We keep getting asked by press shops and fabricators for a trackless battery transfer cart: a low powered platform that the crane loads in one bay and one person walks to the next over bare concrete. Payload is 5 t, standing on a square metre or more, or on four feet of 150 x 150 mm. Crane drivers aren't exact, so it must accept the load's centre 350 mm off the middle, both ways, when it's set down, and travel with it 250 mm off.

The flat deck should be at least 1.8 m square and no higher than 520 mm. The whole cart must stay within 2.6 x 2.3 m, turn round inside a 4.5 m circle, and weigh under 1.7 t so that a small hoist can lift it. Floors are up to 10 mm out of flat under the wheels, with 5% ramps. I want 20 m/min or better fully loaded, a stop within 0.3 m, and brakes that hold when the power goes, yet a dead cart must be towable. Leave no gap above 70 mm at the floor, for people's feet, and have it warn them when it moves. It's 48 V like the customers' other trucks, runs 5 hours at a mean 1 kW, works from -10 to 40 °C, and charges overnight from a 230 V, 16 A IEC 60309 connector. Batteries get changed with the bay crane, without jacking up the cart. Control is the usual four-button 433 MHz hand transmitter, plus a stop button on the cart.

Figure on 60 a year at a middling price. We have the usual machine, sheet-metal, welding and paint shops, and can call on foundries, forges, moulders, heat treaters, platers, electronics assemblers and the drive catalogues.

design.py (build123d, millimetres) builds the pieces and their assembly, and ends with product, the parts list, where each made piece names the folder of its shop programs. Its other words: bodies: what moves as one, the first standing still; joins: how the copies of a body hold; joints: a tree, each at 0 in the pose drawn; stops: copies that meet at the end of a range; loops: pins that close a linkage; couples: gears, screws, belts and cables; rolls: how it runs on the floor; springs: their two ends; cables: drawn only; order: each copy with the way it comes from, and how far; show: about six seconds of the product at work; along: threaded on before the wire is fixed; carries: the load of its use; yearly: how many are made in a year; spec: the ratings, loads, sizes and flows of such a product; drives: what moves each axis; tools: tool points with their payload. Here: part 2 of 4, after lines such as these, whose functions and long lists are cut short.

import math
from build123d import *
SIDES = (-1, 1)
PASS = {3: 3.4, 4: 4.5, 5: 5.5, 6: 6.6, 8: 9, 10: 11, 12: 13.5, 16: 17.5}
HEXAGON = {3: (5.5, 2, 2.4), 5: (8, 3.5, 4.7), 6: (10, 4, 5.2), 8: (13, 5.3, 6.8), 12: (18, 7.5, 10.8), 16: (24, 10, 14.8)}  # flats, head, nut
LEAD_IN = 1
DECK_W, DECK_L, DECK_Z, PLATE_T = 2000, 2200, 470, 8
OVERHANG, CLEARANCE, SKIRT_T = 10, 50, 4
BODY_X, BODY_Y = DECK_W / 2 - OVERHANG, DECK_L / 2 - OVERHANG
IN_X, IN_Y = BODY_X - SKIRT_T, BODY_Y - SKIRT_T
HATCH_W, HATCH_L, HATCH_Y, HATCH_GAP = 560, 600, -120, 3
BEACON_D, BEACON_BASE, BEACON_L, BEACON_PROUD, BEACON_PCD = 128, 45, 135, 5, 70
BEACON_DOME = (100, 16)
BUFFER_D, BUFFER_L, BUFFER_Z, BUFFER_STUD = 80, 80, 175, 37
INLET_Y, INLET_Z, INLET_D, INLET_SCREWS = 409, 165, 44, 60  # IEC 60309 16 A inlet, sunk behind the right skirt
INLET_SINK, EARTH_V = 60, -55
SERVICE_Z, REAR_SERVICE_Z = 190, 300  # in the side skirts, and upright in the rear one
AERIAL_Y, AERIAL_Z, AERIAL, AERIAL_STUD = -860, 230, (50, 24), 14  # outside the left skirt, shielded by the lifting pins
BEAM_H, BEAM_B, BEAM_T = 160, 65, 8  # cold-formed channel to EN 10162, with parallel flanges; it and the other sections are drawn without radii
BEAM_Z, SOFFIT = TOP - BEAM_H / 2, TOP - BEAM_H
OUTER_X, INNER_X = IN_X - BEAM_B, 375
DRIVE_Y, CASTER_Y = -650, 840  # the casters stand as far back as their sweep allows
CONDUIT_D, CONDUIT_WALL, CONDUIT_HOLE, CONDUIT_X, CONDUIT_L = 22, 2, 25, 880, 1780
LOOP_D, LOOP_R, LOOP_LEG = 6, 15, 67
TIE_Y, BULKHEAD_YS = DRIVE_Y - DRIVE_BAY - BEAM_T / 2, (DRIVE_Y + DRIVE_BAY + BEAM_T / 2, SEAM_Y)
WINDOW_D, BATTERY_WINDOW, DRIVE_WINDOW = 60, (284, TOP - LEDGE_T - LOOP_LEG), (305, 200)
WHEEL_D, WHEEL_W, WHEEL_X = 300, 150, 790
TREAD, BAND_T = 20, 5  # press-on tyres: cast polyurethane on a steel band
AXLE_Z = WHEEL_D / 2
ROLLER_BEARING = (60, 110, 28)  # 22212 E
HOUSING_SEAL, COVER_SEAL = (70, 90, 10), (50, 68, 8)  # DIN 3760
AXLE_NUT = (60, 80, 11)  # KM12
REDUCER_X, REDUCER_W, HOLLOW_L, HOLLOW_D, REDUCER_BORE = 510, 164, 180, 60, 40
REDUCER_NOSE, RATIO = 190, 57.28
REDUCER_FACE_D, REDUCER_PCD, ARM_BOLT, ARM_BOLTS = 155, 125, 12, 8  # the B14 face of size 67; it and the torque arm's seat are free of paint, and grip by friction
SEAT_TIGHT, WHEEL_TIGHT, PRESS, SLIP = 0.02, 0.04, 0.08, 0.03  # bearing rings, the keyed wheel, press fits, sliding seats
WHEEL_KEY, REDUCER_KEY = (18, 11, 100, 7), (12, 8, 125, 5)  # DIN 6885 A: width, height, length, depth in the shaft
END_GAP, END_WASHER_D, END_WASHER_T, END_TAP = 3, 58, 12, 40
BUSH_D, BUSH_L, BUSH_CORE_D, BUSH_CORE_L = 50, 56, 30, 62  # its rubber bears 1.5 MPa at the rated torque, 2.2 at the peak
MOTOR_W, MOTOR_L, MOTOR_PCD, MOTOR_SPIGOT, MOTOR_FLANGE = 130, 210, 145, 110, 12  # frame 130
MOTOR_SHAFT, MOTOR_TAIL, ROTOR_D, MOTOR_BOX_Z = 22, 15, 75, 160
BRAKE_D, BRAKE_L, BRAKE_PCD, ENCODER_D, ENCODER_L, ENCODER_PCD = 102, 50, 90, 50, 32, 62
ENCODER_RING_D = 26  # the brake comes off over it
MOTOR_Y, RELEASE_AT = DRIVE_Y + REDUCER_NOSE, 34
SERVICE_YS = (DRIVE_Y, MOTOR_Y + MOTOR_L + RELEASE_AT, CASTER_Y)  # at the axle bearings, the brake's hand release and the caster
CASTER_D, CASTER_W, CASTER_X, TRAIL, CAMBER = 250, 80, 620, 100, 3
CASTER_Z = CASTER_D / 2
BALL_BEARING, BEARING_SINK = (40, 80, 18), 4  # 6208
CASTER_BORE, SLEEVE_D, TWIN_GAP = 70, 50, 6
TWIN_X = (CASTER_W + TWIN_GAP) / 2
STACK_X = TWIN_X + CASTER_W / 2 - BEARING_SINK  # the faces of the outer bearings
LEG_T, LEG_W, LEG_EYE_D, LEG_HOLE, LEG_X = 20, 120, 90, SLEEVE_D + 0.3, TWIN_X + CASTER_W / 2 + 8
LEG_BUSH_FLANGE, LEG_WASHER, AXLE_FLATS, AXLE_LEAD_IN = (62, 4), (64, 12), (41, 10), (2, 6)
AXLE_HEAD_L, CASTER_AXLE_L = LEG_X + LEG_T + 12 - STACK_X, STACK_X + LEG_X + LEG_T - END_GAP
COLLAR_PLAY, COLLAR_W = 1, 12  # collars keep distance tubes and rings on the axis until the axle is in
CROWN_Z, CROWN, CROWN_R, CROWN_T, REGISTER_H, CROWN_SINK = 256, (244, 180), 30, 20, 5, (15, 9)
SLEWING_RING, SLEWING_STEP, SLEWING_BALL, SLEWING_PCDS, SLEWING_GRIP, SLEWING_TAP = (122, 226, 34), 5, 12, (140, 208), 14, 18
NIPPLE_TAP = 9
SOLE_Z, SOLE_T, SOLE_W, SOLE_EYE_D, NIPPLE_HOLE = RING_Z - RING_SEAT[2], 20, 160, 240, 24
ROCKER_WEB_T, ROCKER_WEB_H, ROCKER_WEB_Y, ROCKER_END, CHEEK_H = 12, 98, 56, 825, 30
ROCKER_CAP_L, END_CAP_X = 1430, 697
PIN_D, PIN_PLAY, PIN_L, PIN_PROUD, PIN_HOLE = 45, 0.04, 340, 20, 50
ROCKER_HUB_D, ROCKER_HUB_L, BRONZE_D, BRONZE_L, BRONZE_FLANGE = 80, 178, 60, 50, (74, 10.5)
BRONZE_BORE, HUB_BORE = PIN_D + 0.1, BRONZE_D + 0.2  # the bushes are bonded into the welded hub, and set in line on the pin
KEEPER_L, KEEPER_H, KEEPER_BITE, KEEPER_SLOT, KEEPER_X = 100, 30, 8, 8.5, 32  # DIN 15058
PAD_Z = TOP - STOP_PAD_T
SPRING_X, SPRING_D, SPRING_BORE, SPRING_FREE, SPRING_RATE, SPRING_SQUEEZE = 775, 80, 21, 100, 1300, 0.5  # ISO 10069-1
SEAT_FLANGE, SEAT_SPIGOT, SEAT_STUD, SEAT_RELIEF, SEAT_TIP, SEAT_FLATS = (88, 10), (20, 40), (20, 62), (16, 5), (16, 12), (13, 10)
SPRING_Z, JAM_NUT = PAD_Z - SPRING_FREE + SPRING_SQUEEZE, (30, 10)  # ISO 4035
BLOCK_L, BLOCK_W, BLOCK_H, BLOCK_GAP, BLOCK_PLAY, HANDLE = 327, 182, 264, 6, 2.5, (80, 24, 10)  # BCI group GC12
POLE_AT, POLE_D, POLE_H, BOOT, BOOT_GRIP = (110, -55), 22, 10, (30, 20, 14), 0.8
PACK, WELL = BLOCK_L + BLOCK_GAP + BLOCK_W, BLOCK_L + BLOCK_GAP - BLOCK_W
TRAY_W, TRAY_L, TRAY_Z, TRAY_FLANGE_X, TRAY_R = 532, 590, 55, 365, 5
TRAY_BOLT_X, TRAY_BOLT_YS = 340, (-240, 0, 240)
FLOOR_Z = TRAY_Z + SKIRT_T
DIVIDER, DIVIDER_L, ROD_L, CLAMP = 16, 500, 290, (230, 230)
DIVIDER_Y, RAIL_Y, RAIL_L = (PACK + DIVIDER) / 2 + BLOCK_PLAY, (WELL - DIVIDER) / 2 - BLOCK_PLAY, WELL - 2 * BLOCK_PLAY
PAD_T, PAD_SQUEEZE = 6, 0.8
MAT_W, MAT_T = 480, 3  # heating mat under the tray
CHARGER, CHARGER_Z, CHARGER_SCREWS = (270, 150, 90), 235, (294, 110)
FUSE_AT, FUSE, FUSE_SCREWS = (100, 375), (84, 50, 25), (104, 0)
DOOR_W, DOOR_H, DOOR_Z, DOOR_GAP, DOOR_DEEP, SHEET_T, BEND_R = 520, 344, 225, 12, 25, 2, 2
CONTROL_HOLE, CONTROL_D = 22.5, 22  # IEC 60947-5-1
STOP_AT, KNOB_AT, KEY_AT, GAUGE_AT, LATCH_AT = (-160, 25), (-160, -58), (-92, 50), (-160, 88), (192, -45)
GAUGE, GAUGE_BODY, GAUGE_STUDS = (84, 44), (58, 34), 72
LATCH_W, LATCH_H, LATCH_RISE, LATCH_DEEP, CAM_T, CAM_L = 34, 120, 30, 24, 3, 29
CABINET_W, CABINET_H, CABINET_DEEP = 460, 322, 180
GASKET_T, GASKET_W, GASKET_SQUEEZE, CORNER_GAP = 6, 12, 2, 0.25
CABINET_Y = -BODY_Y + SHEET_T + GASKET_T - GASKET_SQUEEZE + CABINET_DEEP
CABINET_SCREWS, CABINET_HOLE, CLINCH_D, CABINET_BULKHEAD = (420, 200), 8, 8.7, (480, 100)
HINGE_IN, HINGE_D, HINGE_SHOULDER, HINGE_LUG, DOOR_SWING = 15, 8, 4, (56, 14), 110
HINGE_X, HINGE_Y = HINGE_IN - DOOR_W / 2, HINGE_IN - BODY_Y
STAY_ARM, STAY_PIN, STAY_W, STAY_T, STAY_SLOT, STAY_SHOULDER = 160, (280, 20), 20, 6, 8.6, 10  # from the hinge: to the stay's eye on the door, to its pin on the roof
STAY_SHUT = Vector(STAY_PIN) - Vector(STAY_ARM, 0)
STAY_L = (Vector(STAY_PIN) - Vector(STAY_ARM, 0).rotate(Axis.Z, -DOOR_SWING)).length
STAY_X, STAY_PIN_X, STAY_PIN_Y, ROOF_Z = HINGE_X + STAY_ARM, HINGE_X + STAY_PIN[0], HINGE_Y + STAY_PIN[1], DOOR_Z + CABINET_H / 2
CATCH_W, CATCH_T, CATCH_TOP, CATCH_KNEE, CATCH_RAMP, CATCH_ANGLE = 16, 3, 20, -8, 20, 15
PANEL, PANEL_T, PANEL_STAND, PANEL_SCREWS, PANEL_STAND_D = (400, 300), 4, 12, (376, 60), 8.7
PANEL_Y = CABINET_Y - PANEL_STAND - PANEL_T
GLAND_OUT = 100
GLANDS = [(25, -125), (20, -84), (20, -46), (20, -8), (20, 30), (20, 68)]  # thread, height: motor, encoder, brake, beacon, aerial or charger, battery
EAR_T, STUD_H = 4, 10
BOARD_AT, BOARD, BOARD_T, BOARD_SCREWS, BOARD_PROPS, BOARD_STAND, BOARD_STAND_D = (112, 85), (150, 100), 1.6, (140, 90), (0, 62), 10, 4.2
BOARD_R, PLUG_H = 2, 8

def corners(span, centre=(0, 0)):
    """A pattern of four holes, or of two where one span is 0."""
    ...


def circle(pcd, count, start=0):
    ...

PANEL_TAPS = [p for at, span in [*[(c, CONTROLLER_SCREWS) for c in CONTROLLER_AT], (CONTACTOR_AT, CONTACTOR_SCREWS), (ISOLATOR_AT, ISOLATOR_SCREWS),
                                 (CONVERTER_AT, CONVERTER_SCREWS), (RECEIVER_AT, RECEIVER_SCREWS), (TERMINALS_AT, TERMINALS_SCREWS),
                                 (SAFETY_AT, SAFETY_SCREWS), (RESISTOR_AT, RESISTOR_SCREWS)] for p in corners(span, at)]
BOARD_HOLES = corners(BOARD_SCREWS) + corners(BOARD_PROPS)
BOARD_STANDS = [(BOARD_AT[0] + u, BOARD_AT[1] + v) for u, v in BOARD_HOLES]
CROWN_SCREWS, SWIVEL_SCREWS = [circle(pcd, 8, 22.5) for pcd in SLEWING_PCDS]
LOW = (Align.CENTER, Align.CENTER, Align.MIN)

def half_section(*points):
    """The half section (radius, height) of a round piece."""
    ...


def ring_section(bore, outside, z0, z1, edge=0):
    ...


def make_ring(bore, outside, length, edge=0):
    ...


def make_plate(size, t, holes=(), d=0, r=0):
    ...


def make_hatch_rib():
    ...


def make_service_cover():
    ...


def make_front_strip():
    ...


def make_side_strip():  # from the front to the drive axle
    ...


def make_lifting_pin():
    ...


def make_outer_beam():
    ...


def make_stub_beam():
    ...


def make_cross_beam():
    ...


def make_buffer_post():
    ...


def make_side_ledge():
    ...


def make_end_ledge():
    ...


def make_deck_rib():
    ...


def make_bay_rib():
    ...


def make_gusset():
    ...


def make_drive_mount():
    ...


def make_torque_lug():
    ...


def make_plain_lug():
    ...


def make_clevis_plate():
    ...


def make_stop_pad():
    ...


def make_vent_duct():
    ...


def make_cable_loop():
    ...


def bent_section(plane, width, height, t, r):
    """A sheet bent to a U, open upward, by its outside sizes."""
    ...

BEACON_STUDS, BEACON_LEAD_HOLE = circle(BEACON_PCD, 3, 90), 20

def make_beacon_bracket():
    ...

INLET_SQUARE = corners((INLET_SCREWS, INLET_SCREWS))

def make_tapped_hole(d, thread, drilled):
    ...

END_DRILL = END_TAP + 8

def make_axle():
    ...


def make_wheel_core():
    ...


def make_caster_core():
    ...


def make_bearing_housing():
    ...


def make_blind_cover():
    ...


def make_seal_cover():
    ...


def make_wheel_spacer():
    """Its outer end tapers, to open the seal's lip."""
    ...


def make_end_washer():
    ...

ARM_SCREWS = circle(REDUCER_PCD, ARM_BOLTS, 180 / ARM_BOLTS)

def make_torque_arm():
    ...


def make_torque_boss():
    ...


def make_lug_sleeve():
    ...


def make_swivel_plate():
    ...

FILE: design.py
def make_rocker_web():
    low, high, end = -ROCKER_WEB_H / 2, ROCKER_WEB_H / 2, ROCKER_END - 10
    half = [(end, low), (end, low + CHEEK_H), (ROCKER_CAP_L / 2, high)]
    with BuildPart() as web:
        with BuildSketch():
            Polygon(*half, *[(-x, z) for x, z in half[::-1]], align=None)
            Circle((ROCKER_HUB_D + 0.4) / 2, mode=Mode.SUBTRACT)
        extrude(amount=ROCKER_WEB_T)
    return web.part


def make_rocker_cap():
    return make_plate((ROCKER_CAP_L, SOLE_W), PLATE_T)


def make_rocker_end_cap():
    return make_plate((2 * ROCKER_WEB_Y, ROCKER_WEB_H), PLATE_T)


def seat_outline():
    """Radius and height along a spring's seat, from the stud's tip; the spring stands on z = 0."""
    (flange, t), (spigot, high), (stud, long), tip = SEAT_FLANGE, SEAT_SPIGOT, SEAT_STUD, SEAT_TIP[0] / 2
    end, start, relief = -t - long, -t - long + SEAT_TIP[1], SEAT_RELIEF[0] / 2
    return [(tip - 1, end), (tip, end + 1), (tip, start), (stud / 2, start + stud / 2 - tip), (stud / 2, -t - SEAT_RELIEF[1]), (relief, -t - SEAT_RELIEF[1]), (relief, -t),
            (flange / 2 - 1, -t), (flange / 2, 1 - t), (flange / 2, -1), (flange / 2 - 1, 0), (spigot / 2, 0), (spigot / 2, high - 3), (spigot / 2 - 3, high)]


def spanner_flats(across, z):
    """What is milled off both sides of a round end."""
    with BuildSketch(Plane.XY.offset(z)) as sides:
        with Locations(*corners((0, 2 * across))):
            Rectangle(2 * across, across)
    return sides.sketch


def make_spring_seat():
    outline = seat_outline()
    with BuildPart() as seat:
        revolve(half_section((0, outline[0][1]), *outline, (0, outline[-1][1])), Axis.Z)
        extrude(spanner_flats(SEAT_FLATS[0], outline[0][1]), SEAT_FLATS[1], mode=Mode.SUBTRACT)
    return seat.part


def make_rocker_hub():
    with BuildPart() as hub:
        revolve(ring_section(HUB_BORE, ROCKER_HUB_D, -ROCKER_HUB_L / 2, ROCKER_HUB_L / 2, LEAD_IN), Axis.Z)
        with Locations(Plane((0, -ROCKER_HUB_D / 2, 0), z_dir=(0, -1, 0))):
            Hole(6 / 2, ROCKER_HUB_D / 4)  # M6, for the grease nipple
    return hub.part


def make_rocker_bush():
    bore, r, (flange, t) = BRONZE_BORE / 2, BRONZE_D / 2, BRONZE_FLANGE
    with BuildPart() as bush:
        revolve(half_section((bore, 1 - BRONZE_L), (bore + 1, -BRONZE_L), (r - 1, -BRONZE_L), (r, 1 - BRONZE_L), (r, 0), (flange / 2, 0), (flange / 2, t), (bore + 1, t), (bore, t - 1)), Axis.Z)
    return bush.part


def make_rocker_pin():
    with BuildPart() as pin:
        revolve(ring_section(0, PIN_D - PIN_PLAY, 0, PIN_L, 2), Axis.Z)  # f7
        with Locations((0, KEEPER_BITE - PIN_D / 2, PIN_PROUD - PLATE_T / 2)):
            Box(PIN_D, PIN_D, KEEPER_SLOT, align=(Align.CENTER, Align.MAX, Align.CENTER), mode=Mode.SUBTRACT)
        add(make_tapped_hole(16, END_TAP, END_DRILL), rotation=(180, 0, 0), mode=Mode.SUBTRACT)  # for a puller
    return pin.part


def make_keeper_plate():
    return make_plate((KEEPER_L, KEEPER_H), PLATE_T, corners((2 * KEEPER_X, 0)), PASS[8], 4)


CROWN_REGISTER = SLEWING_RING[0] - 0.1


def make_crown_blank():
    return make_plate(CROWN, CROWN_T + REGISTER_H, r=CROWN_R)


def make_fork_crown():
    with BuildPart() as crown:
        add(make_plate(CROWN, CROWN_T, r=CROWN_R))
        Cylinder(CROWN_REGISTER / 2, CROWN_T + REGISTER_H, align=LOW)
        chamfer(crown.edges().sort_by(Axis.Z)[-1], LEAD_IN)
        with Locations(*[Plane((*p, 0), z_dir=(0, 0, -1)) for p in CROWN_SCREWS]):
            CounterBoreHole(PASS[8] / 2, CROWN_SINK[0] / 2, CROWN_SINK[1])
    return crown.part


def make_fork_leg():
    """The eye lies at the origin; the swivel's axis is TRAIL ahead of it."""
    top, r = CROWN_Z - CASTER_Z, LEG_EYE_D / 2
    ends = [(-TRAIL + s * LEG_W / 2, top) for s in SIDES]
    touch = [math.atan2(z, x) - s * math.acos(r / math.hypot(x, z)) for s, (x, z) in zip(SIDES, ends)]
    with BuildPart() as leg:
        with BuildSketch():
            Circle(r)
            Polygon(*[(r * math.cos(a), r * math.sin(a)) for a in touch], *ends[::-1], align=None)
            Circle(LEG_HOLE / 2, mode=Mode.SUBTRACT)
        extrude(amount=LEG_T)
    return leg.part


CASTER_AXLE_D = BALL_BEARING[0] - SEAT_TIGHT


def make_caster_axle():
    r, head, (taper, long) = CASTER_AXLE_D / 2, SLEEVE_D / 2, AXLE_LEAD_IN
    with BuildPart() as axle:
        revolve(half_section((0, -AXLE_HEAD_L), (head - 1, -AXLE_HEAD_L), (head, 1 - AXLE_HEAD_L), (head, -1), (head - 1, 0), (r, 0), (r, CASTER_AXLE_L - long),
                             (r - taper, CASTER_AXLE_L), (0, CASTER_AXLE_L)), Axis.Z)
        extrude(spanner_flats(AXLE_FLATS[0], -AXLE_HEAD_L), AXLE_FLATS[1], mode=Mode.SUBTRACT)
        with Locations((0, 0, CASTER_AXLE_L)):
            add(make_tapped_hole(16, END_TAP, END_DRILL), mode=Mode.SUBTRACT)
    return axle.part


SLEEVE_BORE, SLEEVE_L, RING_L = BALL_BEARING[0] + 0.3, CASTER_W - 2 * (BEARING_SINK + BALL_BEARING[2]), TWIN_GAP + 2 * BEARING_SINK
# Length, and the collar's diameter, start and width
DISTANCE_TUBE = (SLEEVE_L, CASTER_BORE - COLLAR_PLAY, (SLEEVE_L - COLLAR_W) / 2, COLLAR_W)
DISTANCE_RING = (RING_L, BALL_BEARING[1] - COLLAR_PLAY, (RING_L - COLLAR_W) / 2, COLLAR_W)
LEG_BUSH = (LEG_X + LEG_T - 2 - STACK_X, LEG_BUSH_FLANGE[0], LEG_X - LEG_BUSH_FLANGE[1] - STACK_X, LEG_BUSH_FLANGE[1])


def make_sleeve(length, collar, start, width):
    """A sleeve on the caster's axle, with a collar."""
    with BuildPart() as sleeve:
        revolve(ring_section(SLEEVE_BORE, SLEEVE_D, 0, length, 0.5), Axis.Z)
        revolve(ring_section(SLEEVE_D - 2, collar, start, start + width, 0.5), Axis.Z)
    return sleeve.part


def make_distance_tube():
    return make_sleeve(*DISTANCE_TUBE)


def make_distance_ring():
    """It lies between the twins, in the mouths of both hubs."""
    return make_sleeve(*DISTANCE_RING)


def make_leg_bush():
    return make_sleeve(*LEG_BUSH)


def make_leg_washer():
    return make_ring(PASS[16], *LEG_WASHER)


# ---------------------------------------------------------------- battery tray

TRAY_H, TRAY_HOLES = SOFFIT - TRAY_Z, [(s * TRAY_BOLT_X, y) for s in SIDES for y in TRAY_BOLT_YS]


def make_battery_tray():
    inside = TRAY_W / 2 - SKIRT_T
    with BuildPart() as tray:
        with BuildSketch(Plane.XZ) as section:
            Polygon((0, 0), (TRAY_W / 2, 0), (TRAY_W / 2, TRAY_H - SKIRT_T), (TRAY_FLANGE_X, TRAY_H - SKIRT_T), (TRAY_FLANGE_X, TRAY_H),
                    (inside, TRAY_H), (inside, SKIRT_T), (0, SKIRT_T), align=None)
            for x, z, r in ((TRAY_W / 2, 0, TRAY_R + SKIRT_T), (inside, SKIRT_T, TRAY_R), (inside, TRAY_H, TRAY_R + SKIRT_T), (TRAY_W / 2, TRAY_H - SKIRT_T, TRAY_R)):
                fillet(section.vertices().sort_by_distance((x, z, 0))[0], r)
            mirror(about=Plane.YZ)
        extrude(amount=TRAY_L / 2, both=True)
        with Locations(*[(*p, TRAY_H) for p in TRAY_HOLES]):
            Hole(PASS[10] / 2)  # wide for M8, across two bends
    return tray.part


def make_tray_divider():
    return make_plate((DIVIDER_L, DIVIDER), DIVIDER)


def make_tray_rail():
    return make_plate((RAIL_L, DIVIDER), DIVIDER, [(0, 0)], 8)  # M8


RODS = corners((0, 2 * RAIL_Y))


def make_clamp_plate():
    return make_plate(CLAMP, PLATE_T, RODS, PASS[8], 15)


def make_clamp_pad():
    return make_plate(CLAMP, PAD_T, RODS, PASS[10], 15)


# ---------------------------------------------------------------- cabinet

def make_pan(width, height, deep):
    """A sheet with four flanges bent up, which meet edge to edge."""
    zone = BEND_R + SHEET_T  # the corner seams and bend reliefs are welded shut before coating, and drawn open
    with BuildPart() as pan:
        for plane, across, along in ((Plane.XZ, width, height), (Plane.YZ, height, width)):
            extrude(bent_section(plane, across, deep, SHEET_T, BEND_R), along / 2 - zone, both=True)
            with BuildSketch(plane):
                with Locations(*corners((across - SHEET_T, 0), (0, zone))):
                    Rectangle(SHEET_T, deep - zone, align=(Align.CENTER, Align.MIN))
            extrude(amount=along / 2 - SHEET_T - CORNER_GAP, both=True)
    return pan.part


GLAND_DEEP = PANEL_STAND + PANEL_T + GLAND_OUT


def make_cabinet():
    with BuildPart() as cabinet:
        add(make_pan(CABINET_W, CABINET_H, CABINET_DEEP))
        with Locations(*[(*p, SHEET_T) for p in corners(CABINET_SCREWS)]):
            Hole(CLINCH_D / 2, SHEET_T)
        with Locations(*[(*p, SHEET_T) for p in corners(PANEL_SCREWS)]):
            Hole(PANEL_STAND_D / 2, SHEET_T)
        for thread, v in GLANDS:
            with Locations(*[Plane((s * CABINET_W / 2, v, GLAND_DEEP), z_dir=(s, 0, 0)) for s in SIDES]):
                Hole((thread + 0.5) / 2, SHEET_T)
        with Locations(Plane((STAY_PIN_X, CABINET_H / 2, CABINET_Y - STAY_PIN_Y), z_dir=(0, 1, 0))):
            Hole(PASS[6] / 2, SHEET_T)
    return cabinet.part


CONTROLS = [STOP_AT, KNOB_AT, KEY_AT, LATCH_AT]
LATCH_PEG, LATCH_PEG_D = (LATCH_AT[0], LATCH_AT[1] + 2 * LATCH_RISE), 6


def behind(*points):
    """Places on the door's face, as seen from inside."""
    return [(-u, v) for u, v in points]


def door_openings():
    with BuildSketch() as openings:
        with Locations(*behind(*CONTROLS)):
            Circle(CONTROL_HOLE / 2)
        with Locations(*behind(LATCH_PEG)):
            Circle((LATCH_PEG_D + 0.4) / 2)
        with Locations(*behind(GAUGE_AT)):
            Rectangle(GAUGE_BODY[0] + 1, GAUGE_BODY[1] + 1)
            with Locations(*corners((GAUGE_STUDS, 0))):
                Circle(PASS[3] / 2)
    return openings.sketch


DOOR_PIVOTS = [(HINGE_X, -1), (HINGE_X, 1), (STAY_X, 1)]  # across, and lower or upper flange


def make_door():
    with BuildPart() as door:
        add(make_pan(DOOR_W, DOOR_H, DOOR_DEEP))
        extrude(door_openings(), SHEET_T, mode=Mode.SUBTRACT)
        with Locations(*[Plane((-x, s * DOOR_H / 2, HINGE_IN), z_dir=(0, s, 0)) for x, s in DOOR_PIVOTS]):
            Hole((HINGE_D + 0.2) / 2, SHEET_T)
    return door.part


def make_door_gasket():
    with BuildPart() as gasket:
        with BuildSketch():
            RectangleRounded(CABINET_W - SHEET_T + GASKET_W, CABINET_H - SHEET_T + GASKET_W, 4)
            RectangleRounded(CABINET_W - SHEET_T - GASKET_W, CABINET_H - SHEET_T - GASKET_W, 2, mode=Mode.SUBTRACT)
        extrude(amount=GASKET_T)
    return gasket.part


def make_hinge_lug():
    with BuildPart() as lug:
        with BuildSketch():
            with Locations(((HINGE_LUG[0] - HINGE_LUG[1]) / 2, 0)):
                SlotOverall(*HINGE_LUG)
            Circle(6 / 2, mode=Mode.SUBTRACT)  # M6
        extrude(amount=PLATE_T)
    return lug.part


def make_door_stay():
    """The eye lies at the origin; the slot's far end meets the pin when the door is open."""
    start, end = round(STAY_SHUT.length) - 5, STAY_L - (STAY_SLOT - HINGE_D) / 2
    with BuildPart() as stay:
        with BuildSketch():
            with Locations((start / 2, 0)):
                SlotCenterToCenter(start, HINGE_LUG[1])
            with Locations(((start + end) / 2, 0)):
                SlotCenterToCenter(end - start, STAY_W)
                SlotCenterToCenter(end - start, STAY_SLOT, mode=Mode.SUBTRACT)
            Circle(6 / 2, mode=Mode.SUBTRACT)  # M6
        extrude(amount=STAY_T)
    return stay.part


def make_latch_catch():
    """Its lower end is bent toward the door: the cam rides up it and squeezes the gasket."""
    a = math.radians(CATCH_ANGLE)
    tip, inside = (CATCH_KNEE - CATCH_RAMP * math.cos(a), CATCH_RAMP * math.sin(a)), (CATCH_KNEE + CATCH_T * math.tan(a / 2), CATCH_T)
    with BuildPart() as catch:
        with BuildSketch(Plane.YZ) as section:
            Polygon((CATCH_TOP, 0), (CATCH_TOP, CATCH_T), inside, (tip[0] + CATCH_T * math.sin(a), tip[1] + CATCH_T * math.cos(a)), tip, (CATCH_KNEE, 0), align=None)
            for corner, r in ((inside, CATCH_T), ((CATCH_KNEE, 0), 2 * CATCH_T)):
                fillet(section.vertices().sort_by_distance((*corner, 0))[0], r)
        extrude(amount=CATCH_W / 2, both=True)
    return catch.part


def make_backplate():
    with BuildPart() as plate:
        add(make_plate(PANEL, PANEL_T, corners(PANEL_SCREWS), PASS[6], 6))
        with Locations(*[(*p, PANEL_T) for p in PANEL_TAPS]):
            Hole(4 / 2)  # M4
        with Locations(*[(*p, PANEL_T) for p in BOARD_STANDS]):
            Hole(BOARD_STAND_D / 2)
    return plate.part


def make_interlock_board():
    return make_plate(BOARD, BOARD_T, BOARD_HOLES, 3.2, BOARD_R)


# ---------------------------------------------------------------- bought: fasteners

def hexagon(flats, z=0):
    with BuildSketch(Plane.XY.offset(z)) as outline:
        RegularPolygon(flats / 2, 6, major_radius=False)
    return outline.sketch


def shank_section(d, length):
    return half_section((0, 0), (0, -length), (d / 2 - 0.4, -length), (d / 2, 0.4 - length), (d / 2, 0))


def make_hex_bolt(d, length):  # ISO 4017
    with BuildPart() as bolt:
        extrude(hexagon(HEXAGON[d][0]), HEXAGON[d][1])
        revolve(shank_section(d, length), Axis.Z)
    return bolt.part


def make_cap_screw(d, length):  # ISO 4762
    head, key = {3: (5.5, 2.5), 5: (8.5, 4), 6: (10, 5), 8: (13, 6)}[d]
    with BuildPart() as screw:
        Cylinder(head / 2, d, align=LOW)
        extrude(hexagon(key, d * 0.45), d, mode=Mode.SUBTRACT)
        revolve(shank_section(d, length), Axis.Z)
    return screw.part


def make_pan_screw(d, length):  # ISO 7045
    head, high = {3: (5.6, 2.4), 4: (8, 3.1)}[d]
    with BuildPart() as screw:
        revolve(half_section((0, 0), (head / 2, 0), (head / 2, high * 0.45), (head * 0.3, high), (0, high)), Axis.Z)
        revolve(shank_section(d, length), Axis.Z)
        with BuildSketch(Plane.XY.offset(high / 2)):
            for turn in (0, 90):
                Rectangle(d, d / 5, rotation=turn)
        extrude(amount=high, mode=Mode.SUBTRACT)
    return screw.part


def make_thumb_screw():  # DIN 653
    with BuildPart() as screw:
        revolve(ring_section(0, 24, 0, 5, 0.8), Axis.Z)
        with PolarLocations(12.4, 24):
            Cylinder(1, 5, align=LOW, mode=Mode.SUBTRACT)
        revolve(shank_section(6, 10), Axis.Z)
    return screw.part


def make_nut(d, flats=0, high=0, insert=False):  # ISO 4032; with its insert ISO 7040
    flats, high = flats or HEXAGON[d][0], high or HEXAGON[d][2]
    with BuildPart() as nut:
        extrude(hexagon(flats), high)
        if insert:
            Cylinder(flats * 0.46, high + 0.3 * d, align=LOW)
        Hole(d / 2)
    return nut.part


def make_clinch_nut():
    with BuildPart() as nut:
        revolve(half_section((3, -0.9), (CLINCH_D / 2, -0.9), (CLINCH_D / 2, 0), (5.5, 0), (5.5, 4), (3, 4)), Axis.Z)
    return nut.part


def make_rod(d, length):
    with BuildPart() as rod:
        revolve(shank_section(d, length), Axis.Z)
    return rod.part


def make_hinge_screw():
    with BuildPart() as screw:
        revolve(shank_section(6, 7), Axis.Z)
        Cylinder(HINGE_D / 2, HINGE_SHOULDER, align=LOW)
        extrude(hexagon(13, HINGE_SHOULDER), 3)
    return screw.part


def make_stay_pin():  # ISO 7379
    with BuildPart() as pin:
        revolve(shank_section(6, 11), Axis.Z)
        revolve(half_section((0, 0), (HINGE_D / 2, 0), (HINGE_D / 2, STAY_SHOULDER), (6.5, STAY_SHOULDER), (6.5, STAY_SHOULDER + 5.5), (0, STAY_SHOULDER + 5.5)), Axis.Z)
        extrude(hexagon(4, STAY_SHOULDER + 2), 4, mode=Mode.SUBTRACT)
    return pin.part


def make_key(key):
    with BuildPart() as part:
        with BuildSketch():
            SlotOverall(key[2], key[0])
        extrude(amount=key[1])
    return part.part


def make_locknut(size):
    bore, outside, high = size
    with BuildPart() as nut:
        revolve(half_section((bore / 2, 0), (outside / 2 - 3.5, 0), (outside / 2, 2), (outside / 2, high), (bore / 2, high)), Axis.Z)
        with PolarLocations(outside / 2, 4):
            Box(5, 7, high, align=LOW, mode=Mode.SUBTRACT)
    return nut.part


def make_grease_nipple():  # DIN 71412 A
    with BuildPart() as nipple:
        extrude(hexagon(7), 3)
        revolve(half_section((0, -5.5), (3, -5.5), (3, 1), (2.2, 3), (2.2, 6), (3.25, 8), (2, 10.5), (0, 10.5)), Axis.Z)
        Hole(0.75)
    return nipple.part


GLAND_THREAD, GLAND_L = 9, 26


def make_gland(thread):
    with BuildPart() as gland:
        extrude(hexagon(thread + 4), 4)
        revolve(half_section((0, -GLAND_THREAD), (thread / 2, -GLAND_THREAD), (thread / 2, 8), (thread / 2 + 2, 8), (thread / 2 + 2, GLAND_L - 5), (thread / 2 - 1, GLAND_L), (0, GLAND_L)), Axis.Z)
        Hole((thread - 8) / 2)
    return gland.part


def make_grommet():
    bore, groove, lip = WINDOW_D / 2 - 4, WINDOW_D / 2, WINDOW_D / 2 + 3
    with BuildPart() as grommet:
        revolve(half_section((bore, -3), (lip, -3), (lip, 0), (groove, 0), (groove, PLATE_T), (lip, PLATE_T), (lip, PLATE_T + 3), (bore, PLATE_T + 3)), Axis.Z)
    return grommet.part


def make_conduit_bush():
    bore, seat = CONDUIT_D / 2 - CONDUIT_WALL - 1.5, (CONDUIT_D + PRESS) / 2 - CONDUIT_WALL
    with BuildPart() as bush:
        revolve(half_section((bore, -12), (seat - 0.5, -12), (seat, -11), (seat, 0), (CONDUIT_D / 2, 0), (CONDUIT_D / 2, 3), (bore + 1.5, 3), (bore, 1.5)), Axis.Z)
    return bush.part


# ---------------------------------------------------------------- bought: bearings, tyres and seals

def make_inner_ring(size):
    return make_ring(size[0], size[0] + 0.33 * (size[1] - size[0]), size[2], 0.8)


def make_outer_ring(size):
    """The outer ring with its rolling elements and cage, which stand back from the faces."""
    bore, outside, high = size[0] / 2, size[1] / 2, size[2]
    inner, lip = bore + 0.33 * (outside - bore) + 0.05, outside - 0.22 * (outside - bore)
    with BuildPart() as ring:
        revolve(half_section((inner, 2), (lip, 2), (lip, 0), (outside - 1, 0), (outside, 1), (outside, high - 1), (outside - 1, high), (lip, high), (lip, high - 2), (inner, high - 2)), Axis.Z)
    return ring.part


SLEWING_RACE, SLEWING_H = sum(SLEWING_RING[:2]) / 2, SLEWING_RING[2] - SLEWING_STEP


def make_slewing_inner_ring():
    """The ring with its balls; the fork is screwed up against it."""
    with BuildPart() as ring:
        revolve(ring_section(SLEWING_RING[0], SLEWING_RACE - 0.1, 0, SLEWING_H, 0.8), Axis.Z)
        with Locations((0, 0, SLEWING_RING[2] / 2)):
            Torus(SLEWING_RACE / 2, SLEWING_BALL / 2)
        with Locations(*[Plane((*p, 0), z_dir=(0, 0, -1)) for p in CROWN_SCREWS]):
            Hole(8 / 2, SLEWING_TAP)  # M8
    return ring.part


def make_slewing_outer_ring():
    """It is screwed up against the rocker."""
    with BuildPart() as ring:
        revolve(ring_section(SLEWING_RACE, SLEWING_RING[1], SLEWING_STEP, SLEWING_RING[2], 0.8), Axis.Z)
        with Locations((0, 0, SLEWING_RING[2] / 2)):
            Torus(SLEWING_RACE / 2, SLEWING_BALL / 2 + 0.05, mode=Mode.SUBTRACT)
        with Locations(*[Plane((*p, SLEWING_STEP), z_dir=(0, 0, -1)) for p in SWIVEL_SCREWS]):
            CounterBoreHole(PASS[8] / 2, 7, SLEWING_H - SLEWING_GRIP)
        with Locations(Plane((SLEWING_RING[1] / 2, 0, SLEWING_RING[2] / 2), z_dir=(1, 0, 0))):
            CounterBoreHole(2, 6 / 2, NIPPLE_TAP, (SLEWING_RING[1] - SLEWING_RACE) / 2)  # the grease way
    return ring.part


def make_band(d, width):
    with BuildPart() as band:
        revolve(ring_section(d - 2 * (TREAD + BAND_T), d - 2 * TREAD, -width / 2, width / 2), Axis.Z)
    return band.part


def make_tread(d, width, camber=0):
    half, r = width / 2, d / 2
    with BuildPart() as tread:
        with BuildSketch(Plane.XZ) as section:
            with BuildLine():
                Polyline((r - camber, half), (r - TREAD, half), (r - TREAD, -half), (r - camber, -half))
                ThreePointArc((r - camber, -half), (r, 0), (r - camber, half)) if camber else Line((r, -half), (r, half))
            make_face()
            fillet(section.vertices().group_by(Axis.X)[-1], 6)
        revolve(axis=Axis.Z)
    return tread.part


def make_shaft_seal(size):
    bore, outside, high = size[0] / 2, size[1] / 2, size[2]
    with BuildPart() as seal:
        revolve(half_section((bore + 1, 0), (outside, 0), (outside, high), (outside - 2, high), (outside - 2, 2), (bore + 3, 2), (bore + 3, high - 1), (bore + 1, high - 1), (bore, high - 3)), Axis.Z)
    return seal.part


def make_torque_bush():
    with BuildPart() as bush:
        revolve(ring_section(16.2, BUSH_CORE_D, -BUSH_CORE_L / 2, BUSH_CORE_L / 2), Axis.Z)
        revolve(ring_section(BUSH_CORE_D, BUSH_D + PRESS, -BUSH_L / 2, BUSH_L / 2, 0.5), Axis.Z)
    return bush.part


# ---------------------------------------------------------------- bought: gearmotor

MOTOR_SCREWS, BRAKE_SCREWS, ENCODER_SCREWS = circle(MOTOR_PCD, 4, 45), circle(BRAKE_PCD, 3, 60), circle(ENCODER_PCD, 2, 90)
GEAR_D, INPUT_D, SHAFT_L, REDUCER_FLANGE = 155, 44, 50, 16


def make_reducer_case():
    """The output's axis is X; the input comes from +Y."""
    nose = Plane.XZ.offset(-REDUCER_NOSE)
    with BuildPart() as case:
        with BuildSketch(Plane.YZ):
            with Locations((-92, -92)):
                RectangleRounded(247, 210, 30, align=Align.MIN)
        extrude(amount=REDUCER_W / 2 - 6, both=True)
        with BuildSketch(Plane.YZ):
            Circle(REDUCER_FACE_D / 2)
            with Locations((100, 0)):
                Rectangle(90, 10)
            with Locations((100, 55)):
                Circle(28)  # cover of the middle shaft
        extrude(amount=REDUCER_W / 2, both=True)
        with BuildSketch(nose):
            RectangleRounded(MOTOR_W, MOTOR_W, 10)
        extrude(amount=REDUCER_FLANGE)
        with BuildSketch(nose):
            Circle(MOTOR_SPIGOT / 2 + 3)
        extrude(amount=45)
        extrude(hexagon(19, 116), 9)  # oil plug
        with BuildSketch(Plane.YZ):
            with Locations((-82, -82)):
                RectangleRounded(227, 190, 20, align=Align.MIN)
        extrude(amount=REDUCER_W / 2 - 25, both=True, mode=Mode.SUBTRACT)
        with Locations(Plane.YZ):
            Hole((HOLLOW_D + 0.1) / 2)
        with Locations(Plane((0, REDUCER_NOSE, 0), z_dir=(0, 1, 0))):
            CounterBoreHole((INPUT_D + 0.1) / 2, (MOTOR_SPIGOT + 0.04) / 2, 6, 60)
            with Locations(*MOTOR_SCREWS):
                Hole(8 / 2, REDUCER_FLANGE)
        for s in SIDES:
            with Locations(*[Plane((s * REDUCER_W / 2, *p), z_dir=(s, 0, 0)) for p in ARM_SCREWS]):
                Hole(ARM_BOLT / 2, 21)
    return case.part


def make_reducer_output():
    with BuildPart() as output:
        revolve(ring_section(REDUCER_BORE, HOLLOW_D, -HOLLOW_L / 2, HOLLOW_L / 2, 0.5), Axis.Z)
        revolve(ring_section(HOLLOW_D - 2, GEAR_D, -16, 16), Axis.Z)
        Box(REDUCER_BORE / 2 + 3.3, REDUCER_KEY[0], HOLLOW_L, align=(Align.MIN, Align.CENTER, Align.CENTER), mode=Mode.SUBTRACT)
    return output.part


def make_reducer_input():
    tip = GEAR_D / 2 + 0.2 - REDUCER_NOSE
    with BuildPart() as shaft:
        revolve(half_section((0, tip), (12, tip), (20, tip + 22), (12, tip + 22), (12, -70), (INPUT_D / 2, -70), (INPUT_D / 2, -8), (MOTOR_SHAFT / 2, -8),
                             (MOTOR_SHAFT / 2, -SHAFT_L - 2), (0, -SHAFT_L - 2)), Axis.Z)
        with Locations((0, 0, -SHAFT_L - 2)):
            Box(MOTOR_SHAFT / 2 + 2.8, 6, SHAFT_L, align=(Align.MIN, Align.CENTER, Align.MIN), mode=Mode.SUBTRACT)
    return shaft.part


MOTOR_PLUG = (MOTOR_W / 2 + 20, MOTOR_BOX_Z - 48)

def make_motor_stator():
    with BuildPart() as stator:
        with BuildSketch():
            RectangleRounded(MOTOR_W, MOTOR_W, 10)
            with Locations(*MOTOR_SCREWS):
                Circle(PASS[8] / 2, mode=Mode.SUBTRACT)
        extrude(amount=MOTOR_FLANGE)
        with BuildSketch(Plane.XY.offset(MOTOR_FLANGE)):
            Rectangle(MOTOR_W, MOTOR_W)
            with Locations(*corners((MOTOR_W, MOTOR_W))):
                RectangleRounded(50, 50, 11, mode=Mode.SUBTRACT)
            with Locations(*[(x, s * MOTOR_W / 2) for s in SIDES for x in range(-28, 29, 14)]):
                Rectangle(7, 12, mode=Mode.SUBTRACT)  # cooling ribs
        extrude(amount=MOTOR_L - MOTOR_FLANGE)
        with BuildSketch():
            Circle(MOTOR_SPIGOT / 2)
        extrude(amount=-5)
        with Locations((MOTOR_W / 2, 0, MOTOR_BOX_Z)):
            Box(38, 64, 64, align=(Align.MIN, Align.CENTER, Align.CENTER))  # terminal box
        with Locations((MOTOR_PLUG[0], 0, MOTOR_PLUG[1])):
            Cylinder(13, 18, align=LOW)
        revolve(half_section((0, -5), (12.55, -5), (12.55, 22), (48, 22), (48, 55), (ROTOR_D / 2 + 0.7, 55), (ROTOR_D / 2 + 0.7, 155), (48, 155), (48, 188), (12.55, 188),
                             (12.55, MOTOR_L), (0, MOTOR_L)), Axis.Z, mode=Mode.SUBTRACT)
        with Locations(*[(*p, MOTOR_L) for p in BRAKE_SCREWS]):
            Hole(5 / 2, 14)
    return stator.part


def make_motor_rotor():
    end = MOTOR_L + BRAKE_L + 16
    with BuildPart() as rotor:
        revolve(half_section((0, -SHAFT_L), (MOTOR_SHAFT / 2, -SHAFT_L), (MOTOR_SHAFT / 2, -6), (12.5, -6), (12.5, 22), (16, 22), (16, 55), (ROTOR_D / 2, 55), (ROTOR_D / 2, 155),
                             (16, 155), (16, 188), (12.5, 188), (12.5, MOTOR_L), (MOTOR_TAIL / 2, MOTOR_L), (MOTOR_TAIL / 2, end), (0, end)), Axis.Z)
        with Locations((0, 0, 4 - SHAFT_L)):
            Box(MOTOR_SHAFT / 2 + 2.5, 6, 36, align=(Align.MIN, Align.CENTER, Align.MIN))  # key
        with Locations((MOTOR_TAIL / 2 - 1.5, 0, MOTOR_L)):
            Box(3, MOTOR_TAIL, end, align=(Align.MIN, Align.CENTER, Align.MIN), mode=Mode.SUBTRACT)  # flat for brake and encoder
    return rotor.part


BRAKE_PLUG, ENCODER_PLUG = (BRAKE_D / 2 + 12, RELEASE_AT), (ENCODER_D / 2 + 14, 18)


def make_brake_magnet():
    with BuildPart() as brake:
        revolve(half_section((14, 0), (BRAKE_D / 2, 0), (BRAKE_D / 2, BRAKE_L), (14, BRAKE_L), (14, 14), (39.5, 14), (39.5, 6), (14, 6)), Axis.Z)
        with Locations((0, 0, BRAKE_PLUG[1])):
            with Locations(Plane((BRAKE_D / 2 - 2, 0, 0), z_dir=(1, 0, 0))):
                Cylinder(7, 14, align=LOW)
            with Locations(Plane((2 - BRAKE_D / 2, 0, 0), z_dir=(-1, 0, 0))):
                Cylinder(4, 60, align=LOW)  # hand release, which locks over centre for towing
            with Locations((-BRAKE_D / 2 - 60, 0, 0)):
                Sphere(10)
            with Locations((-BRAKE_D / 2 - 6, 0, -12)):
                Box(20, 20, 10)  # the microswitch that the lever works
                Cylinder(2, 9, align=LOW)
        with Locations((0, 0, BRAKE_L)):
            with Locations(*BRAKE_SCREWS):
                Hole(PASS[5] / 2)
            with Locations(*ENCODER_SCREWS):
                Hole(3 / 2, 9)
    return brake.part


def make_tail_disc(d, t, play=0):
    with BuildPart() as disc:
        with BuildSketch():
            Circle(d / 2)
        extrude(amount=t)
        with BuildSketch():
            Circle((MOTOR_TAIL + play) / 2)
            with Locations(((MOTOR_TAIL + play) / 2 - 1.5, 0)):
                Rectangle(3, MOTOR_TAIL, align=(Align.MIN, Align.CENTER), mode=Mode.SUBTRACT)
        extrude(amount=t, mode=Mode.SUBTRACT)
    return disc.part


def make_encoder_housing():
    with BuildPart() as encoder:
        with BuildSketch():
            SlotOverall(ENCODER_PCD + 10, 20, rotation=90)
            with Locations(*ENCODER_SCREWS):
                Circle(PASS[3] / 2, mode=Mode.SUBTRACT)
        extrude(amount=EAR_T)
        Cylinder(ENCODER_D / 2, ENCODER_L, align=LOW)
        with Locations(Plane((ENCODER_D / 2 - 2, 0, ENCODER_PLUG[1]), z_dir=(1, 0, 0))):
            Cylinder(7, 16, align=LOW)
        Cylinder(ENCODER_RING_D / 2 + 1, 18, align=LOW, mode=Mode.SUBTRACT)
    return encoder.part


# ---------------------------------------------------------------- bought: electrics and fittings

def make_buffer():
    r = BUFFER_D / 2
    with BuildPart() as buffer:
        Cylinder(r, BUFFER_L, align=LOW)
        fillet(buffer.edges().sort_by(Axis.Z)[-1], 8)
        with Locations(*[(0, 0, BUFFER_L * k / 3) for k in (1, 2)]):
            Torus(r + 2, 4, mode=Mode.SUBTRACT)
        revolve(shank_section(16, BUFFER_STUD), Axis.Z)
    return buffer.part


def make_beacon_base():
    with BuildPart() as base:
        Cylinder(BEACON_D / 2, BEACON_BASE, align=LOW)
        with Locations(*[(*p, -14) for p in BEACON_STUDS]):
            Cylinder(5 / 2, 14, align=LOW)
    return base.part


def make_beacon_lens():
    r, high, (dome, rise) = BEACON_D / 2 - 1, BEACON_L - BEACON_BASE, BEACON_DOME
    with BuildPart() as lens:
        Cylinder(r, high - rise, align=LOW)
        fillet(lens.edges().sort_by(Axis.Z)[-1], 4)
        Cylinder(dome / 2, high, align=LOW)
        fillet(lens.edges().sort_by(Axis.Z)[-1], 14)
        with Locations((0, 0, high)):
            for ring in (12, 24):
                Torus(ring, 1.2, mode=Mode.SUBTRACT)
        Cylinder(r - 4, high - rise - 4, align=LOW, mode=Mode.SUBTRACT)
        Cylinder(dome / 2 - 6, high - 10, align=LOW, mode=Mode.SUBTRACT)
    return lens.part


POLES = [(s * POLE_AT[0], POLE_AT[1]) for s in SIDES]  # plus, minus


def make_battery_block():
    with BuildPart() as block:
        with BuildSketch():
            RectangleRounded(BLOCK_L - 2, BLOCK_W - 2, 6)
        extrude(amount=BLOCK_H - 30)
        with BuildSketch(Plane.XY.offset(BLOCK_H - 30)):
            RectangleRounded(BLOCK_L, BLOCK_W, 8)
        extrude(amount=30)
        with BuildSketch(Plane.XY.offset(BLOCK_H)):
            with Locations(*POLES):
                Circle(POLE_D / 2)
        extrude(amount=POLE_H)
        with BuildSketch(Plane.XY.offset(BLOCK_H)):
            with GridLocations(44, 0, 6, 1):
                Circle(11)  # valves
        extrude(amount=2)
        with BuildSketch(*[Plane((s * (BLOCK_L / 2 - 2 * HANDLE[2]), 0, BLOCK_H), x_dir=(0, 1, 0), z_dir=(1, 0, 0)) for s in SIDES]):
            RectangleRounded(HANDLE[0], 2 * HANDLE[1], 12)
            RectangleRounded(HANDLE[0] - 16, 2 * HANDLE[1] - 14, 5, mode=Mode.SUBTRACT)
        extrude(amount=HANDLE[2] / 2, both=True)  # handles, for a sling's hooks
    return block.part


def make_heating_mat():
    return make_plate((MAT_W, TRAY_L), MAT_T)


def make_pole_boot():
    bore, outside, high, neck = (POLE_D - BOOT_GRIP) / 2, BOOT[0] / 2, BOOT[1], BOOT[2] / 2
    with BuildPart() as boot:
        revolve(half_section((bore, 0), (outside, 0), (outside, high - 6), (neck + 2, high), (neck, high), (neck, high - 4), (bore, high - 7)), Axis.Z)
    return boot.part


def make_unit(size, screws, studs=(), d=4, ribs=0, handle=None):
    """A cased unit on a foot plate; studs: (u, v, diameter) of the terminals and keyed sockets on its face."""
    with BuildPart() as unit:
        with BuildSketch():
            RectangleRounded(max(size[0], screws[0] + 3 * d), max(size[1], screws[1] + 3 * d), 3)
            with Locations(*corners(screws)):
                Circle(PASS[d] / 2, mode=Mode.SUBTRACT)
        extrude(amount=EAR_T)
        with BuildSketch():
            RectangleRounded(*size[:2], 3)
        extrude(amount=size[2])
        if ribs:
            with BuildSketch(Plane.XY.offset(EAR_T)):
                with GridLocations((size[0] - 10) / ribs, size[1], ribs, 2):
                    Rectangle(5, 8)
            extrude(amount=size[2], mode=Mode.SUBTRACT)
        for u, v, stud in studs:
            with Locations((u, v, size[2])):
                Cylinder(stud / 2, STUD_H, align=LOW)
        if handle:
            with Locations((0, 0, size[2])):
                Box(*handle, align=LOW)
    return unit.part


CONTROLLER_STUDS = {"motor": (0, -30, 24), "encoder": (-25, 11, 14), "control": (0, 28, 14), "minus": (-48, 28, 12), "plus": (48, 28, 12)}
CONTACTOR_STUDS = {"in": (0, 17, 14), "out": (0, -17, 14), "coil": (16, 0, 8)}
ISOLATOR_STUDS = {"plus in": (14, 33, 14), "minus in": (-14, 33, 14), "plus out": (14, -33, 14), "minus out": (-14, -33, 14)}
CONVERTER_STUDS = {"in": (28, -18, 12), "out": (28, 18, 12)}
RECEIVER_STUDS = {"relays": (35, 12, 16), "stop": (35, -15, 12), "aerial": (-35, -15, 8)}
TERMINALS_STUDS = {"plus": (-24, 0, 8), "minus": (-8, 0, 8), "converter": (8, 0, 8), "gauge": (24, 0, 8)}
SAFETY_STUDS = {"button": (-32, 0, 12), "radio": (-8, 0, 12), "board": (26, 0, 20)}
RESISTOR_STUDS = {"in": (-8, 0, 4), "out": (8, 0, 4)}
FUSE_STUDS = {"in": (31, 0, 14), "out": (-31, 13, 14), "charge": (-31, -13, 12)}
CHARGER_PLUGS = {"mains": (-1, -32), "interlock": (-1, 0), "plus": (-1, 32), "minus": (1, 32)}  # end, height


def make_charger():
    with BuildPart() as charger:
        add(make_unit(CHARGER, CHARGER_SCREWS, d=6, ribs=18))
        for end, v in CHARGER_PLUGS.values():
            with Locations(Plane((end * CHARGER[0] / 2, v, CHARGER[2] / 2), z_dir=(end, 0, 0))):
                Cylinder(7, STUD_H, align=LOW)
    return charger.part


INLET_DEEP, INLET_FLANGE, INLET_COLLAR_D, INLET_FLOOR, INLET_LUG = 50, (75, 75), 52, 18, (10, 5, 5)
SHROUD, INLET_PCD, INLET_PINS, INLET_PIN_L, INLET_KEY = (37.9, 43.5, 37), 17.5, (7, 5, 5), 36, (3, 24.6)  # IEC 60309-2, 16 A, 2P+E, 6 h; earth pin first


def make_inlet():
    bore, outside, high = SHROUD[0] / 2, SHROUD[1] / 2, INLET_FLOOR + SHROUD[2]
    with BuildPart() as inlet:
        add(make_plate(INLET_FLANGE, EAR_T, INLET_SQUARE, PASS[4], 6))
        revolve(half_section((0, -INLET_DEEP), (10, -INLET_DEEP), (10, -30), (INLET_D / 2, -30), (INLET_D / 2, 0), (outside, 0), (outside, high), (0, high)), Axis.Z)
        Cylinder(INLET_COLLAR_D / 2, INLET_FLOOR, align=LOW)
        with Locations((0, INLET_COLLAR_D / 2, INLET_FLOOR)):
            Box(INLET_LUG[0], 2 * INLET_LUG[1], INLET_LUG[2], align=(Align.CENTER, Align.CENTER, Align.MAX))  # the connector's lid hooks behind this lug
        with Locations((0, INLET_KEY[0] - INLET_KEY[1])):
            Cylinder(INLET_KEY[0], high, align=LOW)  # the key, beside the earth pin
        with Locations((0, 0, high)):
            Hole(bore, SHROUD[2])
        for d, p in zip(INLET_PINS, circle(INLET_PCD, 3, -90)):
            with Locations((*p, INLET_FLOOR)):
                Cylinder(d / 2, INLET_PIN_L, align=LOW)
    return inlet.part


LUG_THICK, LUG_REACH, TOOTHED_WASHER = 1, 22, (6.4, 11, 0.7)  # DIN 6798 A


def make_earth_lug():
    with BuildPart() as lug:
        with BuildSketch():
            Circle(6)
            Rectangle(LUG_REACH, 5, align=(Align.MIN, Align.CENTER))
            Circle(6.5 / 2, mode=Mode.SUBTRACT)
        extrude(amount=LUG_THICK)
        with Locations(Plane((LUG_REACH - 10, 0, 2.5), z_dir=(1, 0, 0))):
            Cylinder(2.5, 10, align=LOW)
    return lug.part


CONTROL_DEEP = 38


def make_control(*face):
    """A 22 mm panel device: its threaded barrel, and the section of what stands before the door."""
    with BuildPart() as control:
        revolve(half_section((0, -CONTROL_DEEP), (10, -CONTROL_DEEP), (10, -16), (CONTROL_D / 2, -16), (CONTROL_D / 2, 0), *face), Axis.Z)
    return control.part


def make_stop_button():
    return make_control((15, 0), (15, 9), (11, 9), (11, 19), (20, 21), (20, 29), (16, 33), (8, 35), (0, 35.5))


def make_speed_knob():
    with BuildPart() as knob:
        add(make_control((24, 0), (24, 3), (15, 6), (14, 21), (12, 23), (0, 23)))
        with Locations((0, -8, 23)):
            Box(3, 12, 2, mode=Mode.SUBTRACT)  # pointer
    return knob.part


def make_key_switch():
    with BuildPart() as switch:
        add(make_control((14, 0), (14, 5), (11, 8), (0, 8)))
        with BuildSketch(Plane.YZ):
            with Locations((0, 10)):
                Rectangle(8, 8)
            with Locations((0, 23)):
                RectangleRounded(22, 22, 7)
            with Locations((0, 28)):
                Circle(2.5, mode=Mode.SUBTRACT)
        extrude(amount=2, both=True)  # the key
    return switch.part


GAUGE_DEEP = 26


def make_battery_gauge():
    with BuildPart() as gauge:
        add(make_plate(GAUGE, 4, r=2))
        with BuildSketch(Plane.XY.offset(4)):
            Rectangle(GAUGE[0] - 18, GAUGE[1] - 16)
        extrude(amount=-1, mode=Mode.SUBTRACT)
        with BuildSketch():
            Rectangle(*GAUGE_BODY)
        extrude(amount=-GAUGE_DEEP)
        with BuildSketch():
            with Locations(*corners((GAUGE_STUDS, 0))):
                Circle(3 / 2)
        extrude(amount=-8)
    return gauge.part


def make_latch_housing():
    with BuildPart() as latch:
        with BuildSketch():
            with Locations((0, LATCH_RISE)):
                SlotOverall(LATCH_H, LATCH_W, rotation=90)
        extrude(amount=7)
        fillet(latch.edges().group_by(Axis.Z)[-1], 2)
        with BuildSketch(Plane.XY.offset(7)):
            with Locations((0, LATCH_RISE + 18)):
                SlotOverall(66, 20, rotation=90)
        extrude(amount=-4, mode=Mode.SUBTRACT)  # finger pull
        with BuildSketch():
            Circle(CONTROL_D / 2)
        extrude(amount=1 - LATCH_DEEP)
        with BuildSketch():
            with Locations((0, 2 * LATCH_RISE)):
                Circle(LATCH_PEG_D / 2)
        extrude(amount=-4)
        with Locations((0, 0, 7)):
            CounterBoreHole(7.05, 10.05, 4)
    return latch.part


def make_latch_barrel():
    with BuildPart() as barrel:
        revolve(half_section((0, -LATCH_DEEP), (7, -LATCH_DEEP), (7, 3), (10, 3), (10, 8), (0, 8)), Axis.Z)
        with BuildSketch(Plane.XY.offset(-LATCH_DEEP)):
            Rectangle(8, 8)
        extrude(amount=0.5 - CAM_T)
        with Locations((0, 0, 8)):
            Box(2, 10, 8, mode=Mode.SUBTRACT)  # key slot
        with Locations(Plane((0, 0, -LATCH_DEEP - CAM_T), z_dir=(0, 0, -1))):
            Hole(5 / 2, 13)
    return barrel.part


def make_latch_cam():
    with BuildPart() as cam:
        with BuildSketch():
            with Locations((CAM_L / 2 - 4.5, 0)):
                SlotOverall(CAM_L + 9, 18)
            Rectangle(8.2, 8.2, mode=Mode.SUBTRACT)
        extrude(amount=CAM_T)
        with BuildSketch(Plane.YZ.offset(CAM_L / 3)):  # ramps that draw the door onto its gasket
            for s in SIDES:
                Polygon(*[(s * 3, CAM_T), (s * 9, CAM_T - 2.2), (s * 9, CAM_T)][::s], align=None)
        extrude(amount=CAM_L, mode=Mode.SUBTRACT)
    return cam.part


def make_aerial():
    with BuildPart() as aerial:
        Cylinder(AERIAL[0] / 2, AERIAL[1], align=LOW)
        fillet(aerial.edges().sort_by(Axis.Z)[-1], 14)
        revolve(shank_section(20, AERIAL_STUD), Axis.Z)
    return aerial.part


# ---------------------------------------------------------------- places

X, Y, Z = Vector(1, 0, 0), Vector(0, 1, 0), Vector(0, 0, 1)


def at(origin, z=Z, x=None):
    """A place with its own z along z; its own y points up, unless x is given."""
    return Plane(origin, x_dir=x or (X if abs(z.Z) else Z.cross(z)), z_dir=z).location


def on_axle(side, x, way=1, y=0, z=0):
    """On a drive axle, x from the centre line, facing outward (way 1) or inward."""
    return at((side * x, DRIVE_Y + y, AXLE_Z + z), X * side * way)


def on_motor(side, along=0, u=0, v=0):
    return at((side * REDUCER_X, MOTOR_Y, AXLE_Z), Y, X * -side) * Pos(u, v, along)


def on_swivel(side, z, way=1, x=0, y=0):
    return at((side * CASTER_X + x, CASTER_Y + y, z), Z * way)


def on_caster(side, x, way=1):
    return at((side * CASTER_X + x, CASTER_Y + TRAIL, CASTER_Z), X * way)


def on_panel(u, v, out=0):
    return at((u, PANEL_Y - out, DOOR_Z + v), -Y)


def on_door(u, v, deep=0, way=1):
    return at((u, deep - BODY_Y, DOOR_Z + v), Y * -way)


def on_wall(side, v, out=0, way=1):
    return at((side * (CABINET_W / 2 + out), PANEL_Y - GLAND_OUT, DOOR_Z + v), X * side * way)


def on_end(end, x, z, deep=0):
    """On the front (-1) or rear end, seen from outside."""
    return at((-end * x, end * (BODY_Y - deep), z), Y * end)


def on_side(side, y, z, out=0):
    """On a side skirt, seen from outside."""
    return at((side * (BODY_X + out), y, z), X * side)


FLIP = Rot(180, 0, 0)
HOUSINGS = [(s, way) for s in SIDES for way in SIDES]
FUSE_Y, CHARGER_Y = BULKHEAD_YS[0] + PLATE_T / 2, BULKHEAD_YS[1] + PLATE_T / 2
FUSE_PLACE, CHARGER_PLACE = at((FUSE_AT[0], FUSE_Y, FUSE_AT[1]), Y), at((0, CHARGER_Y, CHARGER_Z), Y)
INLET_PLACE = at((IN_X - INLET_SINK, INLET_Y, INLET_Z), X)
EARTH_PLACE = INLET_PLACE * Pos(0, EARTH_V) * FLIP
BLOCKS = [Pos(0, HATCH_Y, FLOOR_Z) * Rot(0, 0, 90 * k) * Pos((BLOCK_L - PACK) / 2, (BLOCK_W - PACK) / 2) for k in range(1, 5)]
BAR_Z = FLOOR_Z + BLOCK_H + PAD_T - PAD_SQUEEZE
LOOP_Z = SOFFIT - LOOP_LEG
LOOPS = [(INNER_X - BEAM_B / 2, INLET_Y), (BEAM_B / 2 - INNER_X, -960)]
SMALL_GLANDS = [(s, v) for s in SIDES for thread, v in GLANDS if thread == 20]
TWINS = [(s, way * TWIN_X) for s in SIDES for way in SIDES]
NIPPLE_WAYS = {s: Vector(s, -1).normalized() for s in SIDES}  # the slewing rings' nipples point past the springs' studs
# The two covers at the brakes open by hand, the others with a key
BRAKE_COVERS = [on_side(s, SERVICE_YS[1], SERVICE_Z) for s in SIDES]
GUARD_COVERS = [*[on_side(s, y, SERVICE_Z) for s in SIDES for y in SERVICE_YS[::2]], on_end(1, 0, REAR_SERVICE_Z) * Rot(0, 0, 90)]

if __name__ == "__main__":
    front_strip, side_strip = make_front_strip(), make_side_strip()
    outer_beam, stub_beam, cross_beam, post = make_outer_beam(), make_stub_beam(), make_cross_beam(), make_buffer_post()
    side_ledge, end_ledge, gusset, mount, torque_lug = make_side_ledge(), make_end_ledge(), make_gusset(), make_drive_mount(), make_torque_lug()
    clevis, stop_pad, lifting_pin, bracket, loop, rib = make_clevis_plate(), make_stop_pad(), make_lifting_pin(), make_beacon_bracket(), make_cable_loop(), make_hatch_rib()
    deck_rib, bay_rib, duct, service_cover, thumb_screw = make_deck_rib(), make_bay_rib(), make_vent_duct(), make_service_cover(), make_thumb_screw()
    wheel_band, wheel_tread, caster_band, caster_tread = make_band(WHEEL_D, WHEEL_W), make_tread(WHEEL_D, WHEEL_W), make_band(CASTER_D, CASTER_W), make_tread(CASTER_D, CASTER_W, CAMBER)
    axle, wheel_core, housing, spacer = make_axle(), make_wheel_core(), make_bearing_housing(), make_wheel_spacer()
    blind_cover, seal_cover, end_washer, torque_arm, torque_bush = make_blind_cover(), make_seal_cover(), make_end_washer(), make_torque_arm(), make_torque_bush()
    torque_boss, plain_lug, lug_sleeve, torque_bolt = make_torque_boss(), make_plain_lug(), make_lug_sleeve(), make_hex_bolt(16, 100)
    wheel_key, reducer_key, axle_nut = make_key(WHEEL_KEY), make_key(REDUCER_KEY), make_locknut(AXLE_NUT)
    roller_inner, roller_outer, ball_inner, ball_outer = make_inner_ring(ROLLER_BEARING), make_outer_ring(ROLLER_BEARING), make_inner_ring(BALL_BEARING), make_outer_ring(BALL_BEARING)
    slewing_inner, slewing_outer, housing_seal, cover_seal = make_slewing_inner_ring(), make_slewing_outer_ring(), make_shaft_seal(HOUSING_SEAL), make_shaft_seal(COVER_SEAL)
    case, output, pinion, stator, rotor = make_reducer_case(), make_reducer_output(), make_reducer_input(), make_motor_stator(), make_motor_rotor()
    magnet, brake_disc, encoder, encoder_ring = make_brake_magnet(), make_tail_disc(77, 7.6), make_encoder_housing(), make_tail_disc(ENCODER_RING_D, 10, 2 * SLIP)
    swivel_plate, web, end_cap, bush = make_swivel_plate(), make_rocker_web(), make_rocker_end_cap(), make_rocker_bush()
    spring, spring_seat, jam_nut = make_ring(SPRING_BORE, SPRING_D, PAD_Z - SPRING_Z), make_spring_seat(), make_nut(SEAT_STUD[0], *JAM_NUT)
    crown, leg, leg_bush, leg_washer, caster_axle, caster_core = make_fork_crown(), make_fork_leg(), make_leg_bush(), make_leg_washer(), make_caster_axle(), make_caster_core()
    tube, ring, nipple, divider, boot, block = make_distance_tube(), make_distance_ring(), make_grease_nipple(), make_tray_divider(), make_pole_boot(), make_battery_block()
    buffer, beacon_base, beacon_lens, grommet, hinge_lug, hinge_screw = make_buffer(), make_beacon_base(), make_beacon_lens(), make_grommet(), make_hinge_lug(), make_hinge_screw()
